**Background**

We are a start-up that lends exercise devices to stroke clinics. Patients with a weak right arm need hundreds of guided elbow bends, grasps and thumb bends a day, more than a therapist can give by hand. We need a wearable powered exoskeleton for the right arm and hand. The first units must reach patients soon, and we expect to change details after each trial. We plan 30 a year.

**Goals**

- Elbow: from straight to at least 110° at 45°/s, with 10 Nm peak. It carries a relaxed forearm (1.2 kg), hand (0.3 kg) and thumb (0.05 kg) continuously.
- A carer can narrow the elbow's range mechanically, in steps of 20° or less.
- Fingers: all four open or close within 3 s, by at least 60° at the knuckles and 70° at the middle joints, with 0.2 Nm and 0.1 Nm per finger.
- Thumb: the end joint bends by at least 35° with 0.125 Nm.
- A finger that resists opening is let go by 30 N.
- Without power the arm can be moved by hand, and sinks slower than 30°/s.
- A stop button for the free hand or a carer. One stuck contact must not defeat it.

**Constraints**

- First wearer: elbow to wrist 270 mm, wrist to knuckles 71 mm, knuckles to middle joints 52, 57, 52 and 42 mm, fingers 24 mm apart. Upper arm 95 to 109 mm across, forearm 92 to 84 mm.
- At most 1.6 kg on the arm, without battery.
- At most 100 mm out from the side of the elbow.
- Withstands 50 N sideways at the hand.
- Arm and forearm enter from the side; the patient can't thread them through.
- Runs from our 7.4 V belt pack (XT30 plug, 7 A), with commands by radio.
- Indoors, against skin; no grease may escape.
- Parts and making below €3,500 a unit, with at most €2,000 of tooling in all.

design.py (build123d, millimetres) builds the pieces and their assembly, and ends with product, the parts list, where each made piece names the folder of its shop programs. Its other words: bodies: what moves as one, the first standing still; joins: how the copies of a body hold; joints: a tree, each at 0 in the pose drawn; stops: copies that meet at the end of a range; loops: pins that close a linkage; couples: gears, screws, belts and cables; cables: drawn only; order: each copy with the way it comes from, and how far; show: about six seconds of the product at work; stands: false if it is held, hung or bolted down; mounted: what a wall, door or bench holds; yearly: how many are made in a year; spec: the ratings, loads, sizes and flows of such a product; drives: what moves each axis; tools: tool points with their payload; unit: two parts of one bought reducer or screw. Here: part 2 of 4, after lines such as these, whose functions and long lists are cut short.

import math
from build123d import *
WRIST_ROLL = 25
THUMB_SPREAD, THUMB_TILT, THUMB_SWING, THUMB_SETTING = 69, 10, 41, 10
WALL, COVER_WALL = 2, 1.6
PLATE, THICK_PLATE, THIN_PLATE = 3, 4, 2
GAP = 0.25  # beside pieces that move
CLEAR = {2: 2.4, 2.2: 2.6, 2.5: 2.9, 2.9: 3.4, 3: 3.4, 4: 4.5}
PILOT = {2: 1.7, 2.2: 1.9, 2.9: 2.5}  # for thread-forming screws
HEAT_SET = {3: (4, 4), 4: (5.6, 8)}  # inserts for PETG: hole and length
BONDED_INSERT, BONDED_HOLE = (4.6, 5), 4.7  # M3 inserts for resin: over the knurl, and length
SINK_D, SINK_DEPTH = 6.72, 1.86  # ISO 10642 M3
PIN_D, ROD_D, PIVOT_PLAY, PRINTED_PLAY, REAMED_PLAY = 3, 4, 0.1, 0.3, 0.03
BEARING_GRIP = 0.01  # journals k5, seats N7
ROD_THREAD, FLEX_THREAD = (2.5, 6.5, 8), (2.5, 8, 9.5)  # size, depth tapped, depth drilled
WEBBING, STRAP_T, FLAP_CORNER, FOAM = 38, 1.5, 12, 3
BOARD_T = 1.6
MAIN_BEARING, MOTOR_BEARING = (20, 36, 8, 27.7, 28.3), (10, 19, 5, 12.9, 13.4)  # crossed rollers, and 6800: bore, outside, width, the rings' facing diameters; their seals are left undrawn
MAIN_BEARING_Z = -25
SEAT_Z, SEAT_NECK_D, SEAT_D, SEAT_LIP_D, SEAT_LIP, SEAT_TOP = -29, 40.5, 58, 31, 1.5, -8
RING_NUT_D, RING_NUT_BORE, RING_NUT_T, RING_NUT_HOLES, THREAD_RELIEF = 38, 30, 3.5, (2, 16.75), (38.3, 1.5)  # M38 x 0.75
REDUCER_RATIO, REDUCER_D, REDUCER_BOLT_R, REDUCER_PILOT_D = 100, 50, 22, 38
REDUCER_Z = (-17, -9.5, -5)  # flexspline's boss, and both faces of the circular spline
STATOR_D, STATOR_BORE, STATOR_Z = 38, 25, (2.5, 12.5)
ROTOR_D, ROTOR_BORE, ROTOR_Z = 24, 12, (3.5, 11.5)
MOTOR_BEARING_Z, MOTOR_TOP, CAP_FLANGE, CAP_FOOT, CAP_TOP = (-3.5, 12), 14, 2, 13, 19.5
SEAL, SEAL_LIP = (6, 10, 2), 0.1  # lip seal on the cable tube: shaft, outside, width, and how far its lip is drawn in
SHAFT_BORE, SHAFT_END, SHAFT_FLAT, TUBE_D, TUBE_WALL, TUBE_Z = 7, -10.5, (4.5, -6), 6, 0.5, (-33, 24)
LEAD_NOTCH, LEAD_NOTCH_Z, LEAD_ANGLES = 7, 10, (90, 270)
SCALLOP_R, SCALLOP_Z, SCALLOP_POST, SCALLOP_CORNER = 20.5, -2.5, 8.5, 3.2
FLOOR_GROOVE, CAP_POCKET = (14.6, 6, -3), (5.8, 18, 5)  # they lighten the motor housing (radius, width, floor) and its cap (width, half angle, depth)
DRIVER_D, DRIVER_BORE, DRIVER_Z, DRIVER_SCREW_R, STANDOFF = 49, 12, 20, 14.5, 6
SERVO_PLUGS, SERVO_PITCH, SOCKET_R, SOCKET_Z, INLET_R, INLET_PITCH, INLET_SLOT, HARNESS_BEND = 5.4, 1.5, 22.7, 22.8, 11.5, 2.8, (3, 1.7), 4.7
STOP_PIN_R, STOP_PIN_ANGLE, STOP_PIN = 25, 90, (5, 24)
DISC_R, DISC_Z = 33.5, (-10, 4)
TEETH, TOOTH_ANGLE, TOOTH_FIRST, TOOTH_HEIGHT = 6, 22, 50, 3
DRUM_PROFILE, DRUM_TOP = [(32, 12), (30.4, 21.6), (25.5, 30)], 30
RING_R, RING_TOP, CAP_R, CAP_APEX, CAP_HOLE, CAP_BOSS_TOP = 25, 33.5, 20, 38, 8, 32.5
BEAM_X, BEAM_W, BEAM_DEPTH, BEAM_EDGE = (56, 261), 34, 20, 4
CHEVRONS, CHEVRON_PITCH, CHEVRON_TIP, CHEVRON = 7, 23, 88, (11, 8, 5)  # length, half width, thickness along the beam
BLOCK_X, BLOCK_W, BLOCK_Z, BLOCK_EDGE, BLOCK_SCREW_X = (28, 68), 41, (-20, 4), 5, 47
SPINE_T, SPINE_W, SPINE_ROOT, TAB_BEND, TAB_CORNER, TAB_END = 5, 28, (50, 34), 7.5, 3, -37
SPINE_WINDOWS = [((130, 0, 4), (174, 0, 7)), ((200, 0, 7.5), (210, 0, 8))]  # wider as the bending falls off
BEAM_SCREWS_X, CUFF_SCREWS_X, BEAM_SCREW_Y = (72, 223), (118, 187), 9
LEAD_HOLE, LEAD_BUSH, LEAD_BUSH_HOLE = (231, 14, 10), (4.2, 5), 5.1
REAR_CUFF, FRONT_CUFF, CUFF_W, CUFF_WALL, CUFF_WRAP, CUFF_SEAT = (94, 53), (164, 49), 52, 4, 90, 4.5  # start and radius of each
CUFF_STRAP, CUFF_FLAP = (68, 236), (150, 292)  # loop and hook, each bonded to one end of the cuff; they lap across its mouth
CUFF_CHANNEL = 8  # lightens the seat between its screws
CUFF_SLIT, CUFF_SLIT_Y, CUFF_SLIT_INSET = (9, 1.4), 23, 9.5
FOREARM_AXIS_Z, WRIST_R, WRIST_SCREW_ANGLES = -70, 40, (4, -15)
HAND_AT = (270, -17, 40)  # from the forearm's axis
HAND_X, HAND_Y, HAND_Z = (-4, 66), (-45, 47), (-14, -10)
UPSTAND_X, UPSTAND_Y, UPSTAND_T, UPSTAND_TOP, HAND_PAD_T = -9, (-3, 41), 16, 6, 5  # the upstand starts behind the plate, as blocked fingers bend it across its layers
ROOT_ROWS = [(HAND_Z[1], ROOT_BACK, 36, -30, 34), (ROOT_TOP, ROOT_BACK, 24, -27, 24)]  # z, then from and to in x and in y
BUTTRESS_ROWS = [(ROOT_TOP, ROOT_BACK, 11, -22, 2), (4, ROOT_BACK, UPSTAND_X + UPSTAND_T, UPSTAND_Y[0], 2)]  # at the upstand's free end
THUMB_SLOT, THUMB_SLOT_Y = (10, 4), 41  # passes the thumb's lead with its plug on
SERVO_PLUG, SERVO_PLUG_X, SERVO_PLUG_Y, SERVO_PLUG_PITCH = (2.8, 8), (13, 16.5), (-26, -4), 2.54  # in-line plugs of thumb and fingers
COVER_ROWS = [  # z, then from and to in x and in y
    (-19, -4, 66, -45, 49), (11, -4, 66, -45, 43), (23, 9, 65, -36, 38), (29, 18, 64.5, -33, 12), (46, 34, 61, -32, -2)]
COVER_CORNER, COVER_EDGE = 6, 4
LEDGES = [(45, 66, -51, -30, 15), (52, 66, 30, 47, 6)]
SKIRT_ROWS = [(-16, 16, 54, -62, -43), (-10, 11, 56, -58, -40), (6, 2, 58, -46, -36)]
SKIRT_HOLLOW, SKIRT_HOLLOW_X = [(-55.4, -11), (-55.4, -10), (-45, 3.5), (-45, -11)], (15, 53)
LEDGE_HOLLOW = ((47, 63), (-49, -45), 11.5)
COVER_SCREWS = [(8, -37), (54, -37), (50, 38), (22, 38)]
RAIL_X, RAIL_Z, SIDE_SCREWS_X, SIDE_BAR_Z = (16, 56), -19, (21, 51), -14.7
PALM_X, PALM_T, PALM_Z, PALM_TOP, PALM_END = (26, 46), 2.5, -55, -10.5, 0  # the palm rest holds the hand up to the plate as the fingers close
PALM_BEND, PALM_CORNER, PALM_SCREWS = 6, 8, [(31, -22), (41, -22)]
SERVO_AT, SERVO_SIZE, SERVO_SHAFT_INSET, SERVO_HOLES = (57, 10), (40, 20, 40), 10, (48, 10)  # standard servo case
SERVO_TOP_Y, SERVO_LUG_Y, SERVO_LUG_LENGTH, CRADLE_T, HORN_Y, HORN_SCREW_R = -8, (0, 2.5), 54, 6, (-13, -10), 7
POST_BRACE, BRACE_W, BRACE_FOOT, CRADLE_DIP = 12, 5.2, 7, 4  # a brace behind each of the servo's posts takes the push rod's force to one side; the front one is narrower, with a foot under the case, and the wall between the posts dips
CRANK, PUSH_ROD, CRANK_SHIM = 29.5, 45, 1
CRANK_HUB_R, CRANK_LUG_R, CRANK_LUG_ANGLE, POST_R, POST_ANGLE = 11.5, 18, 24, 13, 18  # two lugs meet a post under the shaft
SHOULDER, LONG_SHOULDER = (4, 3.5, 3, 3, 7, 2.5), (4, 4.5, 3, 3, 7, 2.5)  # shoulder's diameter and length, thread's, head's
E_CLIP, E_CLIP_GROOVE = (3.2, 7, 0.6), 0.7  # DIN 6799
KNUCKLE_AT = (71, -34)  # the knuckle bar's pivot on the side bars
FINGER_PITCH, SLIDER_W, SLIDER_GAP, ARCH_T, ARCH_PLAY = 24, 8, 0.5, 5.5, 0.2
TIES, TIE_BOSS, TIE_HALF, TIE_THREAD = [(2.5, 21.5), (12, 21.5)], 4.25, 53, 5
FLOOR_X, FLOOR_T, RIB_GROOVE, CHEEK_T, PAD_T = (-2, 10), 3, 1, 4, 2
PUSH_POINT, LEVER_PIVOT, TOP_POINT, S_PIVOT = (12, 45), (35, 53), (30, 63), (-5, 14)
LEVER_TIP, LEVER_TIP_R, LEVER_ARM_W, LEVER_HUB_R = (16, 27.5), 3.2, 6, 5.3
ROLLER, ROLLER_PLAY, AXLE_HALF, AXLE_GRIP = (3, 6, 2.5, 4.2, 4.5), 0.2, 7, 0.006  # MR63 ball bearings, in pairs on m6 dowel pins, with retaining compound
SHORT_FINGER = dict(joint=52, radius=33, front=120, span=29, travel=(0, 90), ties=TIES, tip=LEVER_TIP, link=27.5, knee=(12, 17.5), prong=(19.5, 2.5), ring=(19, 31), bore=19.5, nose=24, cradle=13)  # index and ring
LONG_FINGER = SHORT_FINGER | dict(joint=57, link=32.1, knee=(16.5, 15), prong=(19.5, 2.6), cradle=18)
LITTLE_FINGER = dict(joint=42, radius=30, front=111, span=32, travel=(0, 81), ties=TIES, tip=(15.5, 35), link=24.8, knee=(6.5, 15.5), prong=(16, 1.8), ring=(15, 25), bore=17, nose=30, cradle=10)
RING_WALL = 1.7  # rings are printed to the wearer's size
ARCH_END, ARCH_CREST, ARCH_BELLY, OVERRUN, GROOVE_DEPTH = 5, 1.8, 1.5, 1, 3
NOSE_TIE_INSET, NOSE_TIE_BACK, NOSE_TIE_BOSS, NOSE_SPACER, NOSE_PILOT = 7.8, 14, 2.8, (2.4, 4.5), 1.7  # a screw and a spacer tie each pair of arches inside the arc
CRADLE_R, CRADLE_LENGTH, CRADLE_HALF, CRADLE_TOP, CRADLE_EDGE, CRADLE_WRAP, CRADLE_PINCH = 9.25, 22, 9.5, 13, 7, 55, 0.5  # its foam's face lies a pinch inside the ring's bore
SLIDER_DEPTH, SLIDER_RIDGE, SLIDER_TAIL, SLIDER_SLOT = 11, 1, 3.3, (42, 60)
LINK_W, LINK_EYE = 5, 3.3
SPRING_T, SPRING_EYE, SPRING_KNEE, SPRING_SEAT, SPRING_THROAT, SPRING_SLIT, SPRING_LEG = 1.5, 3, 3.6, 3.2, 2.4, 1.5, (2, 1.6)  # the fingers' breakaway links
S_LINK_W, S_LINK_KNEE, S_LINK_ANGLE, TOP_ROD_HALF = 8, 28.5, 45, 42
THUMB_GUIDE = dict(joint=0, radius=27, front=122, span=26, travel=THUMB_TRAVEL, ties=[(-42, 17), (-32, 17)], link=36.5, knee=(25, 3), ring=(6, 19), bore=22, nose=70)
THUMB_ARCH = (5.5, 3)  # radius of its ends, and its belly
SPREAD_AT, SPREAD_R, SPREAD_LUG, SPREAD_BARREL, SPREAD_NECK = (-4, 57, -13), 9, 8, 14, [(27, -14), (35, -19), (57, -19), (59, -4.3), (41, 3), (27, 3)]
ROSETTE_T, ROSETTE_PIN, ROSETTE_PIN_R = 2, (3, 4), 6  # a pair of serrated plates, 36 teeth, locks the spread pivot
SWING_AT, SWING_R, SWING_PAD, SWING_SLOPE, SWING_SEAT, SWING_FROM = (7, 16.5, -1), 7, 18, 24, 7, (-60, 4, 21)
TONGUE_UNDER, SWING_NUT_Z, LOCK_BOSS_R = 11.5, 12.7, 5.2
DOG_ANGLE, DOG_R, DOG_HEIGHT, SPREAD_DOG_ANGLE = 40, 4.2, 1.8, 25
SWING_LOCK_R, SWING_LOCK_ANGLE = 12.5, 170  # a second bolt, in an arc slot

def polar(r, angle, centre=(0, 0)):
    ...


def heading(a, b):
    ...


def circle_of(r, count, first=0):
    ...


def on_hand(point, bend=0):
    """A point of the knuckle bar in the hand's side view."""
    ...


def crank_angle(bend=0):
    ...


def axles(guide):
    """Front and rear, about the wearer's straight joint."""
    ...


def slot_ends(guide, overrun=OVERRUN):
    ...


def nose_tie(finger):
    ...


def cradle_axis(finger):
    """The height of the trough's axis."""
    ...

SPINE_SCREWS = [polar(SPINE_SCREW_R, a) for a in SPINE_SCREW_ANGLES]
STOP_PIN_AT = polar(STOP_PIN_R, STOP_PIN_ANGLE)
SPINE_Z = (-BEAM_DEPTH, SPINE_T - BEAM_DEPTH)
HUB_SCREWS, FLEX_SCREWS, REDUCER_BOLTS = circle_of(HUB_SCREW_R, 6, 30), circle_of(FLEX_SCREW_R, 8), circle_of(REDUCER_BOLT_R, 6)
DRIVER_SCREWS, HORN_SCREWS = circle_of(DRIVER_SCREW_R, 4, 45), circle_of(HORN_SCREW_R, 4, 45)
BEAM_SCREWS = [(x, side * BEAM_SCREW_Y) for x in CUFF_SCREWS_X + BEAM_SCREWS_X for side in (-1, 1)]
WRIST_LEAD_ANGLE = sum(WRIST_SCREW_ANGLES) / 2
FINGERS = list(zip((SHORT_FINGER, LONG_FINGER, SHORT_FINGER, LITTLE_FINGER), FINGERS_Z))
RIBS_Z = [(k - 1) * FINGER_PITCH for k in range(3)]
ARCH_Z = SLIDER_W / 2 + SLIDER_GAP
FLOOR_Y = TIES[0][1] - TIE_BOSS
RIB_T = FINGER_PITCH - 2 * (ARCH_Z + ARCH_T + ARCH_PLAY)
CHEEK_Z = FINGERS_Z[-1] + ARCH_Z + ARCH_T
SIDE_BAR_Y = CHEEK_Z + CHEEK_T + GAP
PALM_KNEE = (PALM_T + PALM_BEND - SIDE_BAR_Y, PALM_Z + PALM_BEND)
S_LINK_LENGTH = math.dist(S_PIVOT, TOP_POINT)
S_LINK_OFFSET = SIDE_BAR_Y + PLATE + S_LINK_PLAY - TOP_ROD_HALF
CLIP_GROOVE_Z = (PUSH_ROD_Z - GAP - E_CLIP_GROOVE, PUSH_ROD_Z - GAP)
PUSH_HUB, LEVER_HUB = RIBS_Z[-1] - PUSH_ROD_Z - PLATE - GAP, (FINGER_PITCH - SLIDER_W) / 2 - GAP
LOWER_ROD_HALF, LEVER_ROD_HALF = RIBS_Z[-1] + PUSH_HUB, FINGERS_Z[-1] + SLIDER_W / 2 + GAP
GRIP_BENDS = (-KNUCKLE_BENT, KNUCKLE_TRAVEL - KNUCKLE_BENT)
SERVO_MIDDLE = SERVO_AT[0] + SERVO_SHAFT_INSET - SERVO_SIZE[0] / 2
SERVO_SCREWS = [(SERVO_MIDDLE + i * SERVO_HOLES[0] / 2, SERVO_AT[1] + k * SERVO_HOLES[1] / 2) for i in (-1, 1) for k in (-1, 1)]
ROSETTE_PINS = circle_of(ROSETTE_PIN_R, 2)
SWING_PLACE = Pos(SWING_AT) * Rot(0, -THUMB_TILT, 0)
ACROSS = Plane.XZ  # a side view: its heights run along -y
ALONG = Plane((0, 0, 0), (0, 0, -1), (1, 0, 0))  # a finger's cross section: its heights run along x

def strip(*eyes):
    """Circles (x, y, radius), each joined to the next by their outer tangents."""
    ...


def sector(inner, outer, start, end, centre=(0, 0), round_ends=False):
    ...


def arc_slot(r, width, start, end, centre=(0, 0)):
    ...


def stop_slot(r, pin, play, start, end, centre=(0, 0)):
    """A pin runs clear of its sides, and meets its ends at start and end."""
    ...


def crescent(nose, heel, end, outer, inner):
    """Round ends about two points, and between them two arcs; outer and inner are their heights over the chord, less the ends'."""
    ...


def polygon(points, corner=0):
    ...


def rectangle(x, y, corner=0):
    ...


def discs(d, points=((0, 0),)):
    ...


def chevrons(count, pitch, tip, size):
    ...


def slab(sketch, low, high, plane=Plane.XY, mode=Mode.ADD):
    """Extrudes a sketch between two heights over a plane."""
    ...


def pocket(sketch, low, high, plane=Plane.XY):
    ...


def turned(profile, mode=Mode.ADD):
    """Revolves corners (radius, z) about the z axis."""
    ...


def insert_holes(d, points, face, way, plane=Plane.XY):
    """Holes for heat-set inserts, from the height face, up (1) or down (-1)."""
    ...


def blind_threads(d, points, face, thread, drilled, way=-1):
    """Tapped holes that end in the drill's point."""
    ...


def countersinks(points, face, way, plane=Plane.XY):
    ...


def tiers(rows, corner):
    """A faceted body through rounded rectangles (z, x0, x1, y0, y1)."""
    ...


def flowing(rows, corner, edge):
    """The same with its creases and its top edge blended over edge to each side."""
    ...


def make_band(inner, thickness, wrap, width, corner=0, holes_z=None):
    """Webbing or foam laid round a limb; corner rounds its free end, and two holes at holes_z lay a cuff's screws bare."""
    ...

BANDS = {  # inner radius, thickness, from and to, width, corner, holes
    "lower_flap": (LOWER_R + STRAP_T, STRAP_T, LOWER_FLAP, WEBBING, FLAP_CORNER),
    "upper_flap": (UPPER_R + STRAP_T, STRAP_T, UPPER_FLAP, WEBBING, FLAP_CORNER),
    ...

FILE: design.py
def seat_profile():
    """The lip leaves 1.2 under the flexspline's diaphragm; the ring nut clamps the main bearing to it."""
    neck, rim, bore, lip = SEAT_NECK_D / 2, SEAT_D / 2, (MAIN_BEARING[1] - BEARING_GRIP) / 2, SEAT_LIP_D / 2
    under, recess, room = SPINE_Z[1], REDUCER_D / 2 + 0.015, REDUCER_PILOT_D / 2
    shoulder, step, thread, relief = MAIN_BEARING_Z + MAIN_BEARING[2], MAIN_BEARING_Z + 0.8, RING_NUT_D / 2, THREAD_RELIEF[0] / 2
    outside = [(neck - 0.3, SEAT_Z), (neck, SEAT_Z + 0.3), (neck, under), (rim, under), (rim, SEAT_TOP - 0.5), (rim - 0.5, SEAT_TOP)]
    upper = [(recess + 0.3, SEAT_TOP), (recess, SEAT_TOP - 0.3), (recess, REDUCER_Z[1]), (room, REDUCER_Z[1]), (room, shoulder + SEAT_LIP), (lip, shoulder + SEAT_LIP)]
    lower = [(lip, shoulder), (bore, shoulder), (bore, step + 0.3), (bore + 0.3, step), (relief, step), (relief, step - THREAD_RELIEF[1]), (thread, step - THREAD_RELIEF[1]), (thread, SEAT_Z)]
    return outside, upper, lower


def make_bearing_seat():
    with BuildPart() as seat:
        turned(sum(seat_profile(), []))
        pocket(discs(3, REDUCER_BOLTS + SPINE_SCREWS), SPINE_Z[1], SEAT_TOP)
        pocket(discs(STOP_PIN[0] - 0.02, [STOP_PIN_AT]), SPINE_Z[1], SEAT_TOP)
    return seat.part


def ring_nut_profile():
    thread, low = RING_NUT_D / 2, MAIN_BEARING_Z - RING_NUT_T
    return [(thread - 0.5, MAIN_BEARING_Z), (thread, MAIN_BEARING_Z - 0.5), (thread, low), (RING_NUT_BORE / 2, low), (RING_NUT_BORE / 2, MAIN_BEARING_Z)]


def make_ring_nut():
    d, r = RING_NUT_HOLES
    with BuildPart() as nut:
        turned(ring_nut_profile())
        pocket(discs(d, circle_of(r, 2)), MAIN_BEARING_Z - RING_NUT_T, MAIN_BEARING_Z)  # for a pin spanner
    return nut.part


def motor_housing_profile():
    face, rim, spigot = REDUCER_Z[2], REDUCER_D / 2, REDUCER_PILOT_D / 2 - 0.015
    stator, seat, floor = STATOR_D / 2 + 0.015, (MOTOR_BEARING[1] - BEARING_GRIP) / 2, MOTOR_BEARING_Z[0] + MOTOR_BEARING[2]
    outside = [(spigot - 0.3, face - 0.8), (spigot, face - 0.5), (spigot, face), (rim, face), (rim, MOTOR_TOP)]
    inside = [(stator + 0.4, MOTOR_TOP), (stator, MOTOR_TOP - 0.4), (stator, STATOR_Z[0]), (stator - 1, STATOR_Z[0]), (stator - 1, floor - 1), (seat + 0.3, floor - 1), (seat, floor - 1.3),
              (seat, MOTOR_BEARING_Z[0]), (seat - 1.5, MOTOR_BEARING_Z[0]), (seat - 1.5, face - 0.8)]
    return outside, inside


def scallop():
    """Lightens the motor housing between two of its bolts."""
    with BuildSketch() as sketch:
        add(sector(SCALLOP_R, SCALLOP_R + 12, SCALLOP_POST, 360 / len(REDUCER_BOLTS) - SCALLOP_POST))
        fillet(sketch.vertices(), SCALLOP_CORNER)
    return sketch.sketch


def make_motor_housing():
    r, width, floor = FLOOR_GROOVE
    with BuildPart() as housing:
        turned(sum(motor_housing_profile(), []))
        pocket(discs(CLEAR[3], REDUCER_BOLTS), REDUCER_Z[2], MOTOR_TOP)
        for bolt in REDUCER_BOLTS:
            pocket(Rot(0, 0, heading((0, 0), bolt)) * scallop(), SCALLOP_Z, MOTOR_TOP)
        pocket(discs(2 * r + width) - discs(2 * r - width), floor, STATOR_Z[0])
        pocket(rectangle((-LEAD_NOTCH / 2, LEAD_NOTCH / 2), (-REDUCER_D, REDUCER_D)), LEAD_NOTCH_Z, MOTOR_TOP)
    return housing.part


def motor_cap_profile():
    """Its bearing is a slip fit with room behind it, and is bonded where it settles. The seal above it shuts the way up the hollow shaft."""
    low, rim, spigot, seat = CAP_FOOT, REDUCER_D / 2, STATOR_D / 2 - 0.005, MOTOR_BEARING[1] / 2 + 0.015
    floor, under, bore = MOTOR_BEARING_Z[1] + MOTOR_BEARING[2] + 0.2, CAP_TOP - SEAL[2], SEAL[1] / 2
    outside = [(spigot - 0.3, low), (spigot, low + 0.3), (spigot, MOTOR_TOP), (rim, MOTOR_TOP), (rim, MOTOR_TOP + CAP_FLANGE), (18.5, MOTOR_TOP + CAP_FLANGE), (18.5, CAP_TOP - 0.4), (18.1, CAP_TOP)]
    return outside, [(bore + 0.3, CAP_TOP), (bore, CAP_TOP - 0.3), (bore, under), (seat - 1.5, under), (seat - 1.5, floor), (seat, floor), (seat, low + 0.3), (seat + 0.3, low)]


def make_motor_cap():
    width, half, depth = CAP_POCKET
    with BuildPart() as cap:
        turned(sum(motor_cap_profile(), []))
        pocket(discs(CLEAR[3], REDUCER_BOLTS), MOTOR_TOP, CAP_TOP)
        pocket(discs(3, DRIVER_SCREWS), CAP_FOOT, CAP_TOP)
        for middle in range(0, 360, 360 // len(DRIVER_SCREWS)):
            pocket(arc_slot(DRIVER_SCREW_R, width, middle - half, middle + half), CAP_TOP - depth, CAP_TOP)
        pocket(strip(*[(-INLET_R, side * INLET_PITCH, INLET_SLOT[0] / 2) for side in (-1, 1)]), CAP_TOP - INLET_SLOT[1], CAP_TOP)  # clears the harness's solder joints
    return cap.part


def shaft_profile():
    journal, body, collar = (MOTOR_BEARING[0] + BEARING_GRIP) / 2, ROTOR_BORE / 2 - 0.015, 7
    low, high = MOTOR_BEARING_Z[0] + MOTOR_BEARING[2], MOTOR_BEARING_Z[1]
    top = high + MOTOR_BEARING[2]
    return [(journal - 0.3, SHAFT_END), (journal, SHAFT_END + 0.3), (journal, low), (body, low), (body, low + 0.5), (collar, low + 0.5), (collar, ROTOR_Z[0]), (body, ROTOR_Z[0]),
            (body, high - 0.3), (body - 0.3, high), (journal, high), (journal, top - 0.3), (journal - 0.3, top)]


def make_motor_shaft():
    outside = shaft_profile()
    with BuildPart() as shaft:
        turned(outside + [(SHAFT_BORE / 2, outside[-1][1]), (SHAFT_BORE / 2, SHAFT_END)])
        pocket(rectangle((SHAFT_FLAT[0], ROTOR_D), (-ROTOR_D, ROTOR_D)), SHAFT_END, SHAFT_FLAT[1])  # drives the wave generator
    return shaft.part


def make_cable_tube():
    return make_sleeve(TUBE_D - 2 * TUBE_WALL, TUBE_D, *TUBE_Z)


def make_driver_board():
    with BuildPart() as board:
        slab(discs(DRIVER_D), 0, BOARD_T)
        pocket(discs(DRIVER_BORE), 0, BOARD_T)
        pocket(discs(3.2, DRIVER_SCREWS), 0, BOARD_T)
    return board.part


# ---- Hub covers
def teeth(inner, outer, play=0):
    return [sector(inner, outer, a - TOOTH_ANGLE / 2 - play, a + TOOTH_ANGLE / 2 + play) for a in range(TOOTH_FIRST, TOOTH_FIRST + 360, 360 // TEETH)]


def make_hub_disc():
    low, top = DISC_Z
    skirt, rim, inner, ledge = SEAT_D / 2 + 0.2, DRUM_PROFILE[0][0], DISC_R - COVER_WALL, SEAT_TOP + COVER_WALL
    with BuildPart() as disc:
        turned([(skirt, low), (DISC_R, low), (DISC_R, top), (rim - WALL, top), (rim - WALL, top - 1.5), (inner, top - 3.5), (inner, ledge), (27, ledge), (27, SEAT_TOP), (skirt, SEAT_TOP)])
        fillet(disc.edges().filter_by(GeomType.CIRCLE).group_by(SortBy.RADIUS)[-1].sort_by(Axis.Z)[-1], 1.2)
        for tooth in teeth(rim - WALL, rim + 0.2):
            slab(tooth, top, top + TOOTH_HEIGHT)
        pocket(rectangle((20, DISC_R), (-9, 9)), low, SEAT_TOP + 5)  # the servo leads pass here
    return disc.part


def make_hub_drum():
    (rim, knee), (belly, middle), (crown, top) = DRUM_PROFILE
    w = COVER_WALL
    with BuildPart() as drum:
        with BuildSketch(Plane.XZ):
            with BuildLine():
                ThreePointArc(*DRUM_PROFILE)
                Polyline((crown, top), (0, top), (0, top - w), (crown - 1, top - w))
                ThreePointArc((crown - 1, top - w), (belly - w, middle - 0.5), (rim - w, knee))
                Polyline((rim - w, knee), (rim - w, DISC_Z[1]), (rim, DISC_Z[1]), (rim, knee))
            make_face()
        revolve(axis=Axis.Z)
        for tooth in teeth(rim - 2 * WALL, rim + 1, 0.3):
            pocket(tooth, DISC_Z[1], DISC_Z[1] + TOOTH_HEIGHT + 0.2)
        slab(discs(6.5, DRIVER_SCREWS), DRIVER_Z + BOARD_T + STANDOFF, top)
        slab(discs(9), CAP_BOSS_TOP - BONDED_INSERT[1], CAP_BOSS_TOP)
        pocket(discs(CLEAR[3], DRIVER_SCREWS), DRIVER_Z, top)
        pocket(discs(BONDED_HOLE), CAP_BOSS_TOP - BONDED_INSERT[1], CAP_BOSS_TOP)
    return drum.part


def make_hub_ring():
    step = DRUM_TOP + 1.2
    with BuildPart() as ring:
        with BuildSketch(Plane.XZ):
            with BuildLine():
                RadiusArc((CAP_R + 0.2, RING_TOP), (RING_R, DRUM_TOP), 5.5)
                Polyline((RING_R, DRUM_TOP), (CAP_R - 2, DRUM_TOP), (CAP_R - 2, step), (CAP_R + 0.2, step), (CAP_R + 0.2, RING_TOP))
            make_face()
        revolve(axis=Axis.Z)
    return ring.part


def make_hub_cap():
    step, hole = DRUM_TOP + 1.2, CAP_HOLE / 2
    with BuildPart() as cap:
        with BuildSketch(Plane.XZ):
            with BuildLine():
                RadiusArc((hole + 1, CAP_APEX), (CAP_R, RING_TOP), 60)
                Polyline((CAP_R, RING_TOP), (CAP_R, step), (CAP_R - 2, step), (CAP_R - 2, CAP_BOSS_TOP), (CLEAR[3] / 2, CAP_BOSS_TOP), (CLEAR[3] / 2, CAP_BOSS_TOP + 1.5),
                         (hole - 0.8, CAP_BOSS_TOP + 1.5), (hole - 0.8, CAP_APEX - 2), (hole + 1, CAP_APEX))
            make_face()
        revolve(axis=Axis.Z)
    return cap.part


# ---- Forearm
def wrist_point(angle):
    """(y, z) on the arc about the forearm's axis."""
    return polar(WRIST_R, 90 - angle, (0, FOREARM_AXIS_Z))


def spine_outline(end):
    root, width = SPINE_ROOT
    side = [(0, width / 2), (root, width / 2), (BEAM_X[0] - 1, SPINE_W / 2), (end, SPINE_W / 2)]
    with BuildSketch() as outline:
        Circle(SEAT_D / 2)
        add(polygon(side + [(x, -y) for x, y in side[::-1]]))
        fillet([v for v in outline.vertices() if 0 < v.X < BEAM_X[0]], 4)
        Circle(SEAT_NECK_D / 2 + 0.15, mode=Mode.SUBTRACT)
        add([discs(CLEAR[3], SPINE_SCREWS + BEAM_SCREWS), *[strip(*window) for window in SPINE_WINDOWS]], mode=Mode.SUBTRACT)
        with Locations((LEAD_HOLE[0], 0)):
            SlotOverall(*LEAD_HOLE[1:], mode=Mode.SUBTRACT)
    return outline.sketch


def make_spine():
    end, (under, top), t = BEAM_X[1], SPINE_Z, SPINE_T
    knee = (end - t - TAB_BEND, under - TAB_BEND)
    with BuildPart() as spine:
        slab(spine_outline(knee[0]), under, top)
        slab(sector(TAB_BEND, TAB_BEND + t, 0, 90, knee), -SPINE_W / 2, SPINE_W / 2, ACROSS)
        slab(rectangle((-SPINE_W / 2, SPINE_W / 2), (TAB_END, knee[1])), end - t, end, Plane.YZ)
        fillet(spine.edges().filter_by(Axis.X).group_by(Axis.Z)[0], TAB_CORNER)
        pocket(discs(STOP_PIN[0] + 0.02, [STOP_PIN_AT]), under, top)
        pocket(discs(4, [(BLOCK_SCREW_X, 0)]), under, top)
        pocket(discs(CLEAR[3], [wrist_point(a) for a in WRIST_SCREW_ANGLES]), end - t, end, Plane.YZ)
        pocket(discs(LEAD_BUSH_HOLE, [wrist_point(WRIST_LEAD_ANGLE)]), end - t, end, Plane.YZ)
    return spine.part


def make_beam():
    half, inner = BEAM_W / 2, BEAM_W / 2 - COVER_WALL
    with BuildPart() as beam:
        slab(rectangle(BEAM_X, (-half, half)), -BEAM_DEPTH, 0)
        fillet(beam.edges().filter_by(Axis.X).group_by(Axis.Z)[-1], BEAM_EDGE)
        chamfer([e for e in beam.faces().sort_by(Axis.X)[-1].edges() if e.center().Z > 1 - BEAM_DEPTH], 1)
        pocket(rectangle((-inner, inner), (-2 * BEAM_DEPTH, -COVER_WALL), BEAM_EDGE - COVER_WALL), BEAM_X[0], BEAM_X[1] - WALL, Plane.YZ)
        pocket(rectangle(BEAM_X, (-inner, inner)), -BEAM_DEPTH, SPINE_Z[1])
        for x, y in BEAM_SCREWS:
            slab(discs(8, [(x, y)]), SPINE_Z[1], -COVER_WALL)
            slab(rectangle((x - 1, x + 1), sorted((y, math.copysign(inner, y)))), SPINE_Z[1], -COVER_WALL)
        pocket(discs(BONDED_HOLE, BEAM_SCREWS), SPINE_Z[1], -4)
        pocket(chevrons(CHEVRONS, CHEVRON_PITCH, CHEVRON_TIP, CHEVRON), -COVER_WALL, 0)
    return beam.part


def make_block():
    low, top = BLOCK_Z
    inner, room, screw = BEAM_W / 2 + 0.2, BLOCK_W / 2 - COVER_WALL, [(BLOCK_SCREW_X, 0)]
    with BuildPart() as block:
        slab(rectangle(BLOCK_X, (-BLOCK_W / 2, BLOCK_W / 2)), low, top)
        fillet([e for e in block.edges() if e.center().Z > low + 1 and e.center().X > BLOCK_X[0] + 1], BLOCK_EDGE)
        pocket(discs(2 * DISC_R + 1), low, top)
        pocket(rectangle((-inner, inner), (low - 10, 0.2), BEAM_EDGE), *BLOCK_X, Plane.YZ)
        pocket(rectangle((-room, room), (low + WALL, top - COVER_WALL), BLOCK_EDGE - COVER_WALL), BLOCK_X[0], BLOCK_X[1] - BLOCK_EDGE, Plane.YZ)
        slab(discs(9, screw), SPINE_Z[1], 1)
        slab(discs(13, screw), -3, top)
        pocket(discs(CLEAR[4], screw), low, top)
        pocket(discs(9, screw), 0, top)
    return block.part


def make_cuff(start, r, screw_x):
    screws = [(side * BEAM_SCREW_Y, screw_x - start) for side in (-1, 1)]
    with BuildPart() as cuff:
        slab(rectangle((r - 6, r + CUFF_SEAT), (-BEAM_W / 2, BEAM_W / 2)), 0, CUFF_W)
        pocket(discs(2 * r - CUFF_WALL), 0, CUFF_W)
        pocket(rectangle((r + 0.5, r + 2 * CUFF_SEAT), (-CUFF_CHANNEL / 2, CUFF_CHANNEL / 2), 2), 0, CUFF_W)
        slab(sector(r - CUFF_WALL, r, -CUFF_WRAP, CUFF_WRAP, round_ends=True), 0, CUFF_W)
        pocket(sector(r - STRAP_T, r + 1, 180, CUFF_FLAP[1]), 0, CUFF_W)  # the flap lies in this rebate
        for y in (-CUFF_SLIT_Y, CUFF_SLIT_Y):
            for z in (CUFF_SLIT_INSET, CUFF_W - CUFF_SLIT_INSET):
                pocket(rectangle((y - CUFF_SLIT[1] / 2, y + CUFF_SLIT[1] / 2), (z - CUFF_SLIT[0] / 2, z + CUFF_SLIT[0] / 2)), 0, r, Plane.YZ)
        pocket(discs(CLEAR[3], screws), 0, r + CUFF_SEAT, Plane.YZ)
        pocket(discs(SINK_D + 0.2, screws), 0, r + CUFF_SEAT - 4, Plane.YZ)
        countersinks(screws, r + CUFF_SEAT - 4, 1, Plane.YZ)
    return cuff.part


def make_rear_cuff():
    return make_cuff(*REAR_CUFF, CUFF_SCREWS_X[0])


def make_front_cuff():
    return make_cuff(*FRONT_CUFF, CUFF_SCREWS_X[1])


def make_rear_lining():
    return make_band(*BANDS["rear_lining"])


def make_front_lining():
    return make_band(*BANDS["front_lining"])


def make_rear_strap():
    return make_band(*BANDS["rear_strap"])


def make_front_strap():
    return make_band(*BANDS["front_strap"])


def make_rear_flap():
    return make_band(*BANDS["rear_flap"])


def make_front_flap():
    return make_band(*BANDS["front_flap"])


def make_wrist_nut():
    """Clamps the hand plate to the spine's tab, in any position of its arc slot."""
    with BuildPart() as nut:
        slab(arc_slot(WRIST_R, 8, *sorted(90 - a for a in WRIST_SCREW_ANGLES), (0, FOREARM_AXIS_Z)), 0, THICK_PLATE)
        pocket(discs(3, [wrist_point(a) for a in WRIST_SCREW_ANGLES]), 0, THICK_PLATE)
        pocket(discs(LEAD_BUSH_HOLE, [wrist_point(WRIST_LEAD_ANGLE)]), 0, THICK_PLATE)
    return nut.part


# ---- Hand
def dog(inner, outer, middle, play=0):
    """The tooth that ends a hand-set pivot's travel, or with play its notch."""
    return sector(inner - 0.3 * bool(play), outer + 0.3 * bool(play), middle - DOG_ANGLE / 2 - play, middle + DOG_ANGLE / 2 + play)

def make_hand_plate():
    under, top = HAND_Z
    rear, front = (SERVO_MIDDLE + side * (SERVO_SIZE[0] / 2 + 0.3) for side in (-1, 1))
    low, high = SERVO_AT[1] - SERVO_SIZE[1] / 2 - 0.3, SERVO_AT[1] + SERVO_SIZE[1] / 2
    dip = [(front - BRACE_FOOT, low), (front - BRACE_FOOT - 5, low - CRADLE_DIP), (rear + 7, low - CRADLE_DIP), (rear + 2, low)]
    cradle = [(rear - 8, top), (HAND_X[1], top), (front + 7.5, low - 1), (front + 7.5, high), (front, high), (front, low), *dip, (rear, low), (rear, high), (rear - 8, high)]
    back, heel = SERVO_LUG_Y[1] + CRADLE_T, SERVO_LUG_Y[1] + CRADLE_T + POST_BRACE
    lug, ear, upstand = SPREAD_AT[1:], (SPREAD_AT[0], SPREAD_AT[0] + SPREAD_LUG), (UPSTAND_X, UPSTAND_X + UPSTAND_T)
    flanks = [(-90 - POST_ANGLE, -90 + POST_ANGLE), (POST_R, (SERVO_AT[1] - top + 1) / math.cos(math.radians(POST_ANGLE)))]
    post = [polar(r, a, SERVO_AT) for a, radii in zip(flanks[0], (flanks[1], flanks[1][::-1])) for r in radii]
    with BuildPart() as plate:
        slab(rectangle(HAND_X, HAND_Y, COVER_CORNER), under, top)
        slab(rectangle(UPSTAND_Y, (under, UPSTAND_TOP), 2), *upstand, Plane.YZ)
        slab(polygon(post), -HORN_Y[0] - 2, PLATE + 2 - HORN_Y[0], ACROSS)  # ends the crank's travel both ways
        slab(polygon(cradle), -heel, -SERVO_LUG_Y[1], ACROSS)
        pocket(polygon([(heel, top), (heel, high), (back, high)]), rear - 8, front + 8, Plane.YZ)
        pocket(rectangle((rear, front - BRACE_FOOT), (back, heel)), top, low)
        pocket(rectangle((front + BRACE_W, front + 8), (back, heel)), top, high)  # clears the middle finger's lever
        insert_holes(3, SERVO_SCREWS[::2], -SERVO_LUG_Y[1], -1, ACROSS)
        pocket(discs(HEAT_SET[3][0], SERVO_SCREWS[1::2]), -heel, -SERVO_LUG_Y[1], ACROSS)  # the upper pair runs through the braces' thin ends
        add([tiers(ROOT_ROWS, 2), tiers(BUTTRESS_ROWS, 0)])
        for side, start in ((-1, RAIL_X[0]), (1, ear[1])):  # the rail on the thumb's side runs on to the lug's neck
            slab(rectangle((start, RAIL_X[1]), sorted((side * (SIDE_BAR_Y - 7.5), side * SIDE_BAR_Y))), RAIL_Z, top)
            insert_holes(3, [(x, SIDE_BAR_Z) for x in SIDE_SCREWS_X], -side * SIDE_BAR_Y, side, ACROSS)
        slab(rectangle(PALM_X, (PALM_SCREWS[0][1] - 4, RAIL_Z)), SIDE_BAR_Y - PALM_T - 6, SIDE_BAR_Y - PALM_T, ACROSS)
        pocket(rectangle((PALM_X[0] - 0.2, PALM_X[1] + 0.2), (RAIL_Z, top)), SIDE_BAR_Y - PALM_T, SIDE_BAR_Y, ACROSS)  # the palm rest lies behind the side bar
        insert_holes(3, PALM_SCREWS, SIDE_BAR_Y - PALM_T, -1, ACROSS)
        slab(polygon(SPREAD_NECK), *ear, Plane.YZ)  # carries the thumb's lug to the upstand
        slab(rectangle((ear[1], SERVO_PLUG_X[0] - 2.5), (SPREAD_NECK[1][0], SIDE_BAR_Y)), RAIL_Z, top)
        slab(discs(2 * SPREAD_R, [lug]), *ear, Plane.YZ)
        slab(Pos(lug) * dog(SPREAD_R - 1, SPREAD_R + DOG_HEIGHT, SPREAD_DOG_ANGLE - THUMB_SPREAD), ear[1] - 3, ear[1], Plane.YZ)
        pocket(stop_slot(WRIST_R, 3, CLEAR[3] - 3, 90 - WRIST_ROLL - WRIST_SCREW_ANGLES[0], 90 - WRIST_SCREW_ANGLES[1], (-HAND_AT[1], -HAND_AT[2])), *upstand, Plane.YZ)
        pocket(discs(CLEAR[4], [lug]), *ear, Plane.YZ)
        pocket(Pos(lug) * Rot(0, 0, -THUMB_SPREAD) * discs(ROSETTE_PIN[0] + 0.2, ROSETTE_PINS), ear[0], ear[0] + ROSETTE_PIN[1] + 0.5, Plane.YZ)
        with BuildSketch(Plane.XY.offset(RAIL_Z)):
            with Locations((SERVO_PLUG_X[0], THUMB_SLOT_Y)):
                SlotOverall(*THUMB_SLOT)
        extrude(amount=top - RAIL_Z, mode=Mode.SUBTRACT)
        pocket(discs(CLEAR[2.9], COVER_SCREWS), under, top)
        pocket(discs(6.2, COVER_SCREWS), RAIL_Z, under + 1.5)
    return plate.part


def make_hand_pad():
    with BuildPart() as pad:
        slab(rectangle((2, 62), (-31, 33), 8), 0, HAND_PAD_T)
    return pad.part


def make_palm_rest():
    """Soft aluminium, so that it can be bent to the wearer's hand."""
    inner = PALM_T - SIDE_BAR_Y
    with BuildPart() as rest:
        with BuildSketch(Plane.YZ.offset(PALM_X[0])):
            add(rectangle((-SIDE_BAR_Y, inner), (PALM_KNEE[1], PALM_TOP)))
            add(sector(PALM_BEND, PALM_BEND + PALM_T, 180, 270, PALM_KNEE))
            add(rectangle((PALM_KNEE[0], PALM_END), (PALM_Z - PALM_T, PALM_Z)))
        extrude(amount=PALM_X[1] - PALM_X[0])
        fillet(rest.edges().filter_by(Axis.Z).group_by(Axis.Y)[-1], PALM_CORNER)
        pocket(discs(CLEAR[3], PALM_SCREWS), -inner, SIDE_BAR_Y, ACROSS)
    return rest.part


def make_palm_pad():
    with BuildPart() as pad:
        slab(rectangle(PALM_X, (PALM_KNEE[0], PALM_END), PALM_CORNER), 0, FOAM)
    return pad.part


def make_hand_cover():
    base, w = HAND_Z[1], COVER_WALL
    ledges = [Solid.make_box(x1 - x0 - 0.4, y1 - y0, top - base + 1, Plane((x0, y0, base - 1))) for x0, x1, y0, y1, top in LEDGES]
    ledges = [ledge.fillet(COVER_EDGE, [e for e in ledge.edges() if e.center().Z > base]) for ledge in ledges]
    room = [(z - sink, x0 + w, x1 - w, y0 + w, y1 - w) for (z, x0, x1, y0, y1), sink in zip(COVER_ROWS, (1, 1, w, w, w))]
    with BuildPart() as cover:
        add([flowing(COVER_ROWS, COVER_CORNER, COVER_EDGE), *ledges, tiers(SKIRT_ROWS, 3)])
        add(flowing(room, COVER_CORNER - w, COVER_EDGE - 1), mode=Mode.SUBTRACT)
        pocket(rectangle((RAIL_X[0] - 1, HAND_X[1] + 1), (-SIDE_BAR_Y - PLATE - 2.2, 0)), RAIL_Z - 1, base)  # clears the side bar
        pocket(polygon(SKIRT_HOLLOW), *SKIRT_HOLLOW_X, Plane.YZ)
        pocket(rectangle(*LEDGE_HOLLOW[:2], 1.5), base, LEDGE_HOLLOW[2])
        pocket(rectangle((HAND_X[0] - 1, HAND_X[1] + 1), (HAND_Y[0] - 0.3, 2 * HAND_Y[1])), RAIL_Z - 1, base)
        for x, y in COVER_SCREWS:
            slab(strip((x, y, 3.4), (x, math.copysign(41.2, y), 3.4)), base, base + 11)
        pocket(discs(PILOT[2.9], COVER_SCREWS), base, base + 9)
        pocket(rectangle((UPSTAND_Y[0] - 0.3, UPSTAND_Y[1] + 0.3), (base - 1, UPSTAND_TOP + 0.3)), HAND_X[0] - 1, UPSTAND_X + UPSTAND_T + 0.3, Plane.YZ)
        pocket(Pos(0.1, 0.3) * polygon(SPREAD_NECK), HAND_X[0] - 1, HAND_X[0] + SPREAD_LUG + 0.3, Plane.YZ)  # clears the thumb's lug
        pocket(rectangle((-27, 33), (base - 5, 21.5), 2), HAND_X[1] - 7, HAND_X[1] + 1, Plane.YZ)  # the servo stands in this opening
        pocket(rectangle((-25, -9), (base - 5, SERVO_AT[1] + CRANK + 5), 2), HAND_X[1] - 14, HAND_X[1] + 1, Plane.YZ)  # the crank swings through it
    return cover.part


def make_side_bar():
    pivot = on_hand(S_PIVOT)
    with BuildPart() as bar:
        slab(strip((RAIL_X[0] + 4, SIDE_BAR_Z, 4), (RAIL_X[1] + 2, SIDE_BAR_Z, 4), (*pivot, 4.3), (*KNUCKLE_AT, 4.8)), 0, PLATE)
        pocket(discs(CLEAR[3], [(x, SIDE_BAR_Z) for x in SIDE_SCREWS_X]), 0, PLATE)
        pocket(discs(3, [pivot]), 0, PLATE)
        pocket(discs(SHOULDER[0] + PIVOT_PLAY, [KNUCKLE_AT]), 0, PLATE)
    return bar.part


def make_crank():
    straight, bent = 270 - POST_ANGLE - crank_angle(GRIP_BENDS[0]) - 0.2, POST_ANGLE - 90 - crank_angle(GRIP_BENDS[1]) + 0.2
    with BuildPart() as crank:
        slab(strip((0, 0, CRANK_HUB_R), (CRANK, 0, 4)), 0, PLATE)
        for flank, back in ((straight, -CRANK_LUG_ANGLE), (bent, CRANK_LUG_ANGLE)):
            slab(polygon([(0, 0), polar(CRANK_LUG_R, flank), polar(CRANK_LUG_R, flank + back), polar(CRANK_HUB_R - 1, flank + 2 * back)], 1), 0, PLATE)
        pocket(discs(5), 0, PLATE)
        pocket(discs(CLEAR[3], HORN_SCREWS), 0, PLATE)
        countersinks(HORN_SCREWS, PLATE, -1)
        pocket(discs(3, [(CRANK, 0)]), 0, PLATE)
    return crank.part


def make_breakaway_link(finger):
    """Its knee passes over the slider's rear axle. The lever's pin lies between a spring prong and a lip: a finger that resists
    straightening with some 25 N draws it out, and the slider runs free until the link is clicked back on."""
    knee, front, (length, root), seat = finger["knee"], (finger["link"], 0), finger["prong"], SPRING_SEAT / 2
    leg, lip, slit = Rot(0, 0, heading((0, 0), knee)), seat - SPRING_THROAT, SPRING_SLIT / 2
    mouth = [(0, seat), (-seat, seat), (-2 * SPRING_EYE, seat + SPRING_EYE), (-2 * SPRING_EYE, lip - SPRING_EYE), (-seat - 0.2, lip), (0, lip)]
    with BuildPart() as link:
        with BuildSketch() as outline:
            add(strip((0, 0, SPRING_EYE), (*knee, SPRING_KNEE)))
            add(strip((*knee, SPRING_LEG[0]), (*front, SPRING_LEG[1])))
            fillet(outline.vertices().sort_by_distance((knee[0], knee[1] - 5, 0))[0], 1)
            add(discs(2 * SPRING_EYE, [front]))
            add([discs(SPRING_SEAT), discs(PIN_D + PIVOT_PLAY, [front])], mode=Mode.SUBTRACT)
            add(leg * strip((0, seat - slit, slit), (length, SPRING_KNEE - root - slit, slit)), mode=Mode.SUBTRACT)
            add(leg * polygon(mouth), mode=Mode.SUBTRACT)
        extrude(amount=SPRING_T)
    return link.part


def make_push_rod():
    ends, eye, waist = [(0, 0), (PUSH_ROD, 0)], 4.3, 6.5
    with BuildPart() as rod:
        with BuildSketch() as outline:
            add(discs(2 * eye, ends))
            add(rectangle((0, PUSH_ROD), (-waist / 2, waist / 2)))
            fillet([v for v in outline.vertices() if abs(abs(v.Y) - waist / 2) < 0.01], 4)
            add(discs(ROD_D + PIVOT_PLAY, ends), mode=Mode.SUBTRACT)
        extrude(amount=PLATE)
    return rod.part


def make_long_link():
    return make_breakaway_link(LONG_FINGER)


def make_short_link():
    return make_breakaway_link(SHORT_FINGER)


def make_little_link():
    return make_breakaway_link(LITTLE_FINGER)


def make_thumb_link():
    """Its knee passes over the slider's rear axle."""
    ends = [(0, 0), (THUMB_GUIDE["link"], 0)]
    with BuildPart() as link:
        with BuildSketch():
            add(strip((*ends[0], LINK_EYE), (*THUMB_GUIDE["knee"], LINK_W / 2), (*ends[1], LINK_EYE)))
            add(discs(PIN_D + PIVOT_PLAY, ends), mode=Mode.SUBTRACT)
        extrude(amount=THIN_PLATE)
    return link.part


def s_link_slope():
    """Length of the straight between the S-link's two bends, and how far the whole joggle runs."""
    angle, middle = math.radians(S_LINK_ANGLE), 1.5 * PLATE
    straight = (S_LINK_OFFSET - 2 * middle * (1 - math.cos(angle))) / math.sin(angle)
    return straight, 2 * middle * math.sin(angle) + straight * math.cos(angle)


def make_s_link():
    half, run = S_LINK_W / 2, s_link_slope()[1]
    first, second = (S_LINK_KNEE, 2 * PLATE), (S_LINK_KNEE + run, S_LINK_OFFSET - PLATE)
    with BuildPart() as link:
        with BuildSketch(ACROSS):
            add(rectangle((-half, S_LINK_KNEE), (0, PLATE)))
            add(sector(PLATE, 2 * PLATE, 270, 270 + S_LINK_ANGLE, first))
            add(polygon([polar(r, a + S_LINK_ANGLE, centre) for r, a, centre in ((PLATE, 270, first), (2 * PLATE, 270, first), (PLATE, 90, second), (2 * PLATE, 90, second))]))
            add(sector(PLATE, 2 * PLATE, 90, 90 + S_LINK_ANGLE, second))
            add(rectangle((second[0], S_LINK_LENGTH + half), (S_LINK_OFFSET, S_LINK_OFFSET + PLATE)))
        extrude(amount=half, both=True)
        for x, out in ((0, -1), (S_LINK_LENGTH, 1)):
            with BuildSketch(mode=Mode.PRIVATE) as waste:
                add(rectangle(sorted((x, x + out * S_LINK_W)), (-S_LINK_W, S_LINK_W)))
                add(discs(S_LINK_W, [(x, 0)]), mode=Mode.SUBTRACT)
            pocket(waste.sketch, 0, S_LINK_OFFSET + PLATE)
        pocket(discs(LONG_SHOULDER[0] + PIVOT_PLAY), 0, PLATE)
        pocket(discs(CLEAR[2.5], [(S_LINK_LENGTH, 0)]), S_LINK_OFFSET, S_LINK_OFFSET + PLATE)
    return link.part


def make_rod(half, groove=None):
    r, (size, thread, drilled) = ROD_D / 2, ROD_THREAD
    with BuildPart() as rod:
        turned([(0, -half), (r - 0.2, -half), (r, 0.2 - half), (r, half - 0.2), (r - 0.2, half), (0, half)])
        for end in (-1, 1):
            blind_threads(size, [(0, 0)], end * half, thread, drilled, -end)
        if groove:
            turned([(E_CLIP[0] / 2, groove[0]), (ROD_D, groove[0]), (ROD_D, groove[1]), (E_CLIP[0] / 2, groove[1])], Mode.SUBTRACT)
    return rod.part


def make_top_rod():
    return make_rod(TOP_ROD_HALF)


def make_lever_rod():
    return make_rod(LEVER_ROD_HALF)


def make_lower_rod():
    """The push rod runs between a rib's hub and a clip in its groove."""
    return make_rod(LOWER_ROD_HALF, CLIP_GROOVE_Z)


def make_tie_rod():
    """Plain where it carries arches and ribs, and threaded M3 at its ends."""
    return make_pin(PIN_D, -TIE_HALF, TIE_HALF)


def make_knuckle_bar():
    """A padded cradle runs along each first phalanx, and the arches' heels stand on it."""
    rear, front = TIES
    root, under = FLOOR_X[1] - 1, FLOOR_Y - FLOOR_T
    with BuildPart() as bar:
        slab(rectangle(FLOOR_X, (under, FLOOR_Y), 1), -CHEEK_Z, CHEEK_Z)
        for finger, z in FINGERS:
            x, y = polar(finger["radius"], slot_ends(finger)[1], (finger["joint"], 0))
            sole, low, start, end = y - ARCH_END, cradle_axis(finger) + CRADLE_EDGE, finger["cradle"], finger["cradle"] + CRADLE_LENGTH
            slab(polygon([(root - 1, FLOOR_Y), (x - ARCH_END, sole), (end, sole), (end, low), (start, low), (root, under), (root - 1, under)]), z - CRADLE_HALF, z + CRADLE_HALF)
            slab(rectangle((start, end), (low, CRADLE_TOP)), z - ARCH_Z, z + ARCH_Z)
            pocket(discs(2 * (CRADLE_R + PAD_T), [(-z, cradle_axis(finger))]), root, end, ALONG)
            slab(strip((*rear, 3.5), (*front, 2.6)), z - ARCH_Z, z + ARCH_Z)
            slab(polygon([(rear[0] - 3, FLOOR_Y - 1), (root, FLOOR_Y - 1), front, (rear[0] - 3, rear[1])]), z - ARCH_Z, z + ARCH_Z)
        for z in RIBS_Z:
            pocket(rectangle(FLOOR_X, (FLOOR_Y - RIB_GROOVE, FLOOR_Y)), z - RIB_T / 2 - 0.05, z + RIB_T / 2 + 0.05)
        pocket(discs(PIN_D + PRINTED_PLAY, TIES), -CHEEK_Z, CHEEK_Z)
    return bar.part


def make_cradle_pad():
    return make_band(*BANDS["cradle_pad"])


def make_cheek():
    eyes = [(0, 0, 4.8), *[(*tie, TIE_BOSS + 0.5) for tie in TIES]]
    with BuildPart() as cheek:
        with BuildSketch():
            add([strip(*eyes, eyes[0]), polygon([(0, 0), *TIES])])
            add([discs(PIN_D + REAMED_PLAY, TIES), discs(SHOULDER[2])], mode=Mode.SUBTRACT)
        extrude(amount=CHEEK_T)
    return cheek.part


def make_knuckle_pad():
    with BuildPart() as pad:
        slab(rectangle((FLOOR_X[0] + 1, FLOOR_X[1] - 1), (1 - CHEEK_Z, CHEEK_Z - 1), 3), 0, PAD_T)
    return pad.part


def make_rib():
    """Its hubs keep the push rod and the levers in their lanes."""
    fork, rear, front = (20, 38, 5.5), (10.5, 32, 3.2), (15, 29, 3.2)
    with BuildPart() as rib:
        with BuildSketch():
            add(strip((*TIES[1], TIE_BOSS), (*TIES[0], TIE_BOSS), rear, (*PUSH_POINT, 4.3), fork, (29, 42, 5.6), (*LEVER_PIVOT, 4.8)))
            add(strip((*TIES[1], TIE_BOSS), front, fork))
            add(polygon([TIES[0], TIES[1], front[:2], fork[:2], PUSH_POINT, rear[:2]]))
            add(rectangle((FLOOR_X[0] + 2, FLOOR_X[1] - 1), (FLOOR_Y - RIB_GROOVE, TIES[0][1])))
        extrude(amount=RIB_T / 2, both=True)
        for point, half in ((PUSH_POINT, PUSH_HUB), (LEVER_PIVOT, LEVER_HUB)):
            slab(discs(7, [point]), -half, half)
        pocket(discs(PIN_D + REAMED_PLAY, TIES), -RIB_T, RIB_T)
        pocket(discs(ROD_D + PIVOT_PLAY, [PUSH_POINT, LEVER_PIVOT]), -LEVER_HUB, LEVER_HUB)
    return rib.part


def arch_outline(guide, end, belly, overrun):
    """A crescent round the rollers' track, which is an arc about the wearer's joint, and its tail with the tie holes."""
    centre, r, ties = (guide["joint"], 0), guide["radius"], guide["ties"]
    front, rear = slot_ends(guide, overrun)
    nose, heel, height = polar(r, front, centre), polar(r, rear, centre), r * (1 - math.cos(math.radians(rear - front) / 2))
    back = heading(centre, ties[1]) - math.degrees(math.acos((r + end - TIE_BOSS) / math.dist(centre, ties[1])))
    with BuildSketch() as outline:
        add(crescent(nose, heel, end, height + ARCH_CREST, height - belly))
        add(strip((*ties[0], TIE_BOSS), (*ties[1], TIE_BOSS), (*heel, end)))
        add(strip((*ties[1], TIE_BOSS), (*polar(r, back, centre), end)))
        add(polygon([ties[1], heel, polar(r, back, centre)]))
        add(discs(PIN_D + REAMED_PLAY, ties), mode=Mode.SUBTRACT)
    return outline.sketch


def track(guide, overrun):
    return stop_slot(guide["radius"], ROLLER[1], ROLLER_PLAY, *slot_ends(guide, overrun), (guide["joint"], 0))


def make_finger_arch(finger, outer=False):
    """The track is a groove, whose floor ties its two rails together. The outer arch, on the little finger's side, is the mirror image and takes the nose screw's head."""
    centre, r, front, tie = (finger["joint"], 0), finger["radius"], slot_ends(finger)[0], nose_tie(finger)
    blend = [(*polar(r - 2, front + back, centre), NOSE_TIE_BOSS) for back in (0, 3 * NOSE_TIE_BACK)]
    with BuildPart() as arch:
        with BuildSketch() as outline:
            add(arch_outline(finger, ARCH_END, ARCH_BELLY, OVERRUN))
            add(strip(blend[0], (*tie, NOSE_TIE_BOSS), blend[1]))
            add(polygon([blend[0][:2], tie, blend[1][:2]]))
            fillet([outline.vertices().sort_by_distance((x, y, 0))[0] for x, y in (polar(r - ARCH_END, front - 5, centre), blend[1][:2])], 4)
            add(discs(CLEAR[2] if outer else NOSE_PILOT, [tie]), mode=Mode.SUBTRACT)
        extrude(amount=ARCH_T / 2, both=True)
        pocket(track(finger, OVERRUN), ARCH_T / 2 - GROOVE_DEPTH, ARCH_T / 2)
        if outer:
            mirror(about=Plane.XY, mode=Mode.REPLACE)
    return arch.part


def make_short_arch():
    return make_finger_arch(SHORT_FINGER)


def make_short_outer_arch():
    return make_finger_arch(SHORT_FINGER, True)


def make_long_arch():
    return make_finger_arch(LONG_FINGER)


def make_long_outer_arch():
    return make_finger_arch(LONG_FINGER, True)


def make_little_arch():
    return make_finger_arch(LITTLE_FINGER)


def make_little_outer_arch():
    return make_finger_arch(LITTLE_FINGER, True)


def make_thumb_arch():
    """The slot's ends are the thumb's stops."""
    with BuildPart() as arch:
        with BuildSketch():
            add(arch_outline(THUMB_GUIDE, *THUMB_ARCH, 0))
            add(track(THUMB_GUIDE, 0), mode=Mode.SUBTRACT)
        extrude(amount=ARCH_T / 2, both=True)
    return arch.part


def make_forked_lever(tip):
    """The arm is narrower than the hub, and enters between the arches with 1.5 to each side."""
    fork = SPRING_T / 2 + GAP
    with BuildPart() as lever:
        slab(strip((*LEVER_PIVOT, 5), (*tip, LEVER_TIP_R)), -LEVER_ARM_W / 2, LEVER_ARM_W / 2)
        pocket(discs(2 * (math.dist(tip, LEVER_PIVOT) + LEVER_TIP_R), [tip]) - discs(2 * LEVER_HUB_R, [LEVER_PIVOT]), -fork, fork)
        slab(strip((*TOP_POINT, 4.5), (*LEVER_PIVOT, 5)), -SLIDER_W / 2, SLIDER_W / 2)
        pocket(discs(ROD_D + PRINTED_PLAY, [TOP_POINT, LEVER_PIVOT]), -SLIDER_W, SLIDER_W)
        pocket(discs(PIN_D + PIVOT_PLAY, [tip]), -SLIDER_W, SLIDER_W)
    return lever.part


def make_lever():
    return make_forked_lever(LEVER_TIP)


def make_little_lever():
    return make_forked_lever(LITTLE_FINGER["tip"])


def make_ring_slider(guide, link_t=SPRING_T):
    """Runs between two arches on four rollers; the ring holds the next phalanx."""
    r, ring, bore, nose, half, fork = guide["radius"], guide["ring"], guide["bore"], guide["nose"], SLIDER_W / 2, link_t / 2 + GAP
    front, rear = axles(guide)
    with BuildPart() as slider:
        slab(discs(bore + 2 * RING_WALL), *ring, Plane.YZ)
        chamfer(slider.edges().filter_by(GeomType.CIRCLE), 0.5)
        slab(arc_slot(r + SLIDER_RIDGE, SLIDER_DEPTH, nose, guide["front"]), -half, half)
        slab(strip((*front, SLIDER_DEPTH / 2 - SLIDER_RIDGE), (*rear, SLIDER_TAIL)), -half, half)
        slab(strip((*polar(r, nose), 3.5), (sum(ring) / 2, bore / 2 - 2, 3.5)), -half, half)
        for start, end in ((-10, 2 * guide["span"]), (-SLIDER_SLOT[1], -SLIDER_SLOT[0])):  # the link's fork, and the slot in its back
            if guide["front"] + start > nose + 10:
                pocket(sector(r - SLIDER_DEPTH, r + SLIDER_DEPTH, guide["front"] + start, guide["front"] + end), -fork, fork)
        pocket(discs(bore), 0, 2 * r, Plane.YZ)
        chamfer([edge for edge in slider.edges().filter_by(GeomType.CIRCLE) if edge.is_closed and abs(edge.radius - bore / 2) < 0.01], 0.4)
        pocket(discs(PIN_D + PIVOT_PLAY, [front, rear]), -half, half)
    return slider.part


def make_long_slider():
    return make_ring_slider(LONG_FINGER)


def make_little_slider():
    return make_ring_slider(LITTLE_FINGER)


def make_thumb_slider():
    return make_ring_slider(THUMB_GUIDE, THIN_PLATE)


# ---- Thumb
def make_thumb_arm():
    """One deep block from the barrel to the saddle's seat."""
    pad, lock, face = Plane(SWING_PLACE), (SWING_LOCK_ANGLE - THUMB_SETTING, SWING_LOCK_ANGLE + THUMB_SETTING), -2 * ROSETTE_T
    heel, barrel = -SPREAD_BARREL - SWING_AT[0] + LOCK_BOSS_R, SPREAD_R + 0.6
    corners = [(0, 0, SWING_R), (*polar(SWING_LOCK_R, lock[0]), LOCK_BOSS_R + 0.5), (heel + 1, -4, LOCK_BOSS_R), (heel + 1, -SWING_AT[1], LOCK_BOSS_R), (heel + 5, -SWING_AT[1], LOCK_BOSS_R)]
    relief = Rot(0, 90, 0) * Plane.XZ.location * rectangle((0, SPREAD_R + 1), (face, SWING_AT[0] + 2 * SWING_R)).face()
    with BuildPart() as arm:
        with BuildSketch(pad):
            add([strip(*corners, corners[0]), polygon([corner[:2] for corner in corners])])
        extrude(amount=SWING_PAD)
        split(bisect_by=Plane(SWING_PLACE * Pos(0, -SWING_R, SWING_PAD) * Rot(-SWING_SLOPE, 0, 0)), keep=Keep.BOTTOM)
        fillet([edge for edge in arm.edges() if pad.to_local_coords(edge.center()).Z > SWING_PAD / 2 + 1], 1.5)
        slab(strip((0, 0, barrel), (1.5, 0, barrel)), -SPREAD_BARREL, face, Plane.YZ)
        revolve(relief.fillet_2d(1, relief.vertices().sort_by_distance((face, 0, -barrel))[:1]), Axis.X, mode=Mode.SUBTRACT)  # clears the lug
        pocket(rectangle((-30, 30), (-30, 30)), -SPREAD_BARREL - 5, -SPREAD_BARREL, Plane.YZ)
        pocket(dog(SPREAD_R, SPREAD_R + DOG_HEIGHT, SPREAD_DOG_ANGLE, THUMB_SETTING), SPREAD_LUG - 3.3, SWING_AT[0] + 2 * SWING_R, Plane.YZ)
        pocket(discs(CLEAR[4]), -SPREAD_BARREL, 0, Plane.YZ)
        pocket(discs(ROSETTE_PIN[0] + 0.2, ROSETTE_PINS), face - ROSETTE_PIN[1] - 0.5, face, Plane.YZ)
        slab(dog(DOG_R, SWING_R - 0.5, THUMB_SWING + 70), -DOG_HEIGHT, 0, pad)
        for d, low in ((CLEAR[3], 0), (7.5, SWING_SEAT)):
            pocket(discs(d) + arc_slot(SWING_LOCK_R, d, *lock), low, SWING_PAD, pad)
    return arm.part
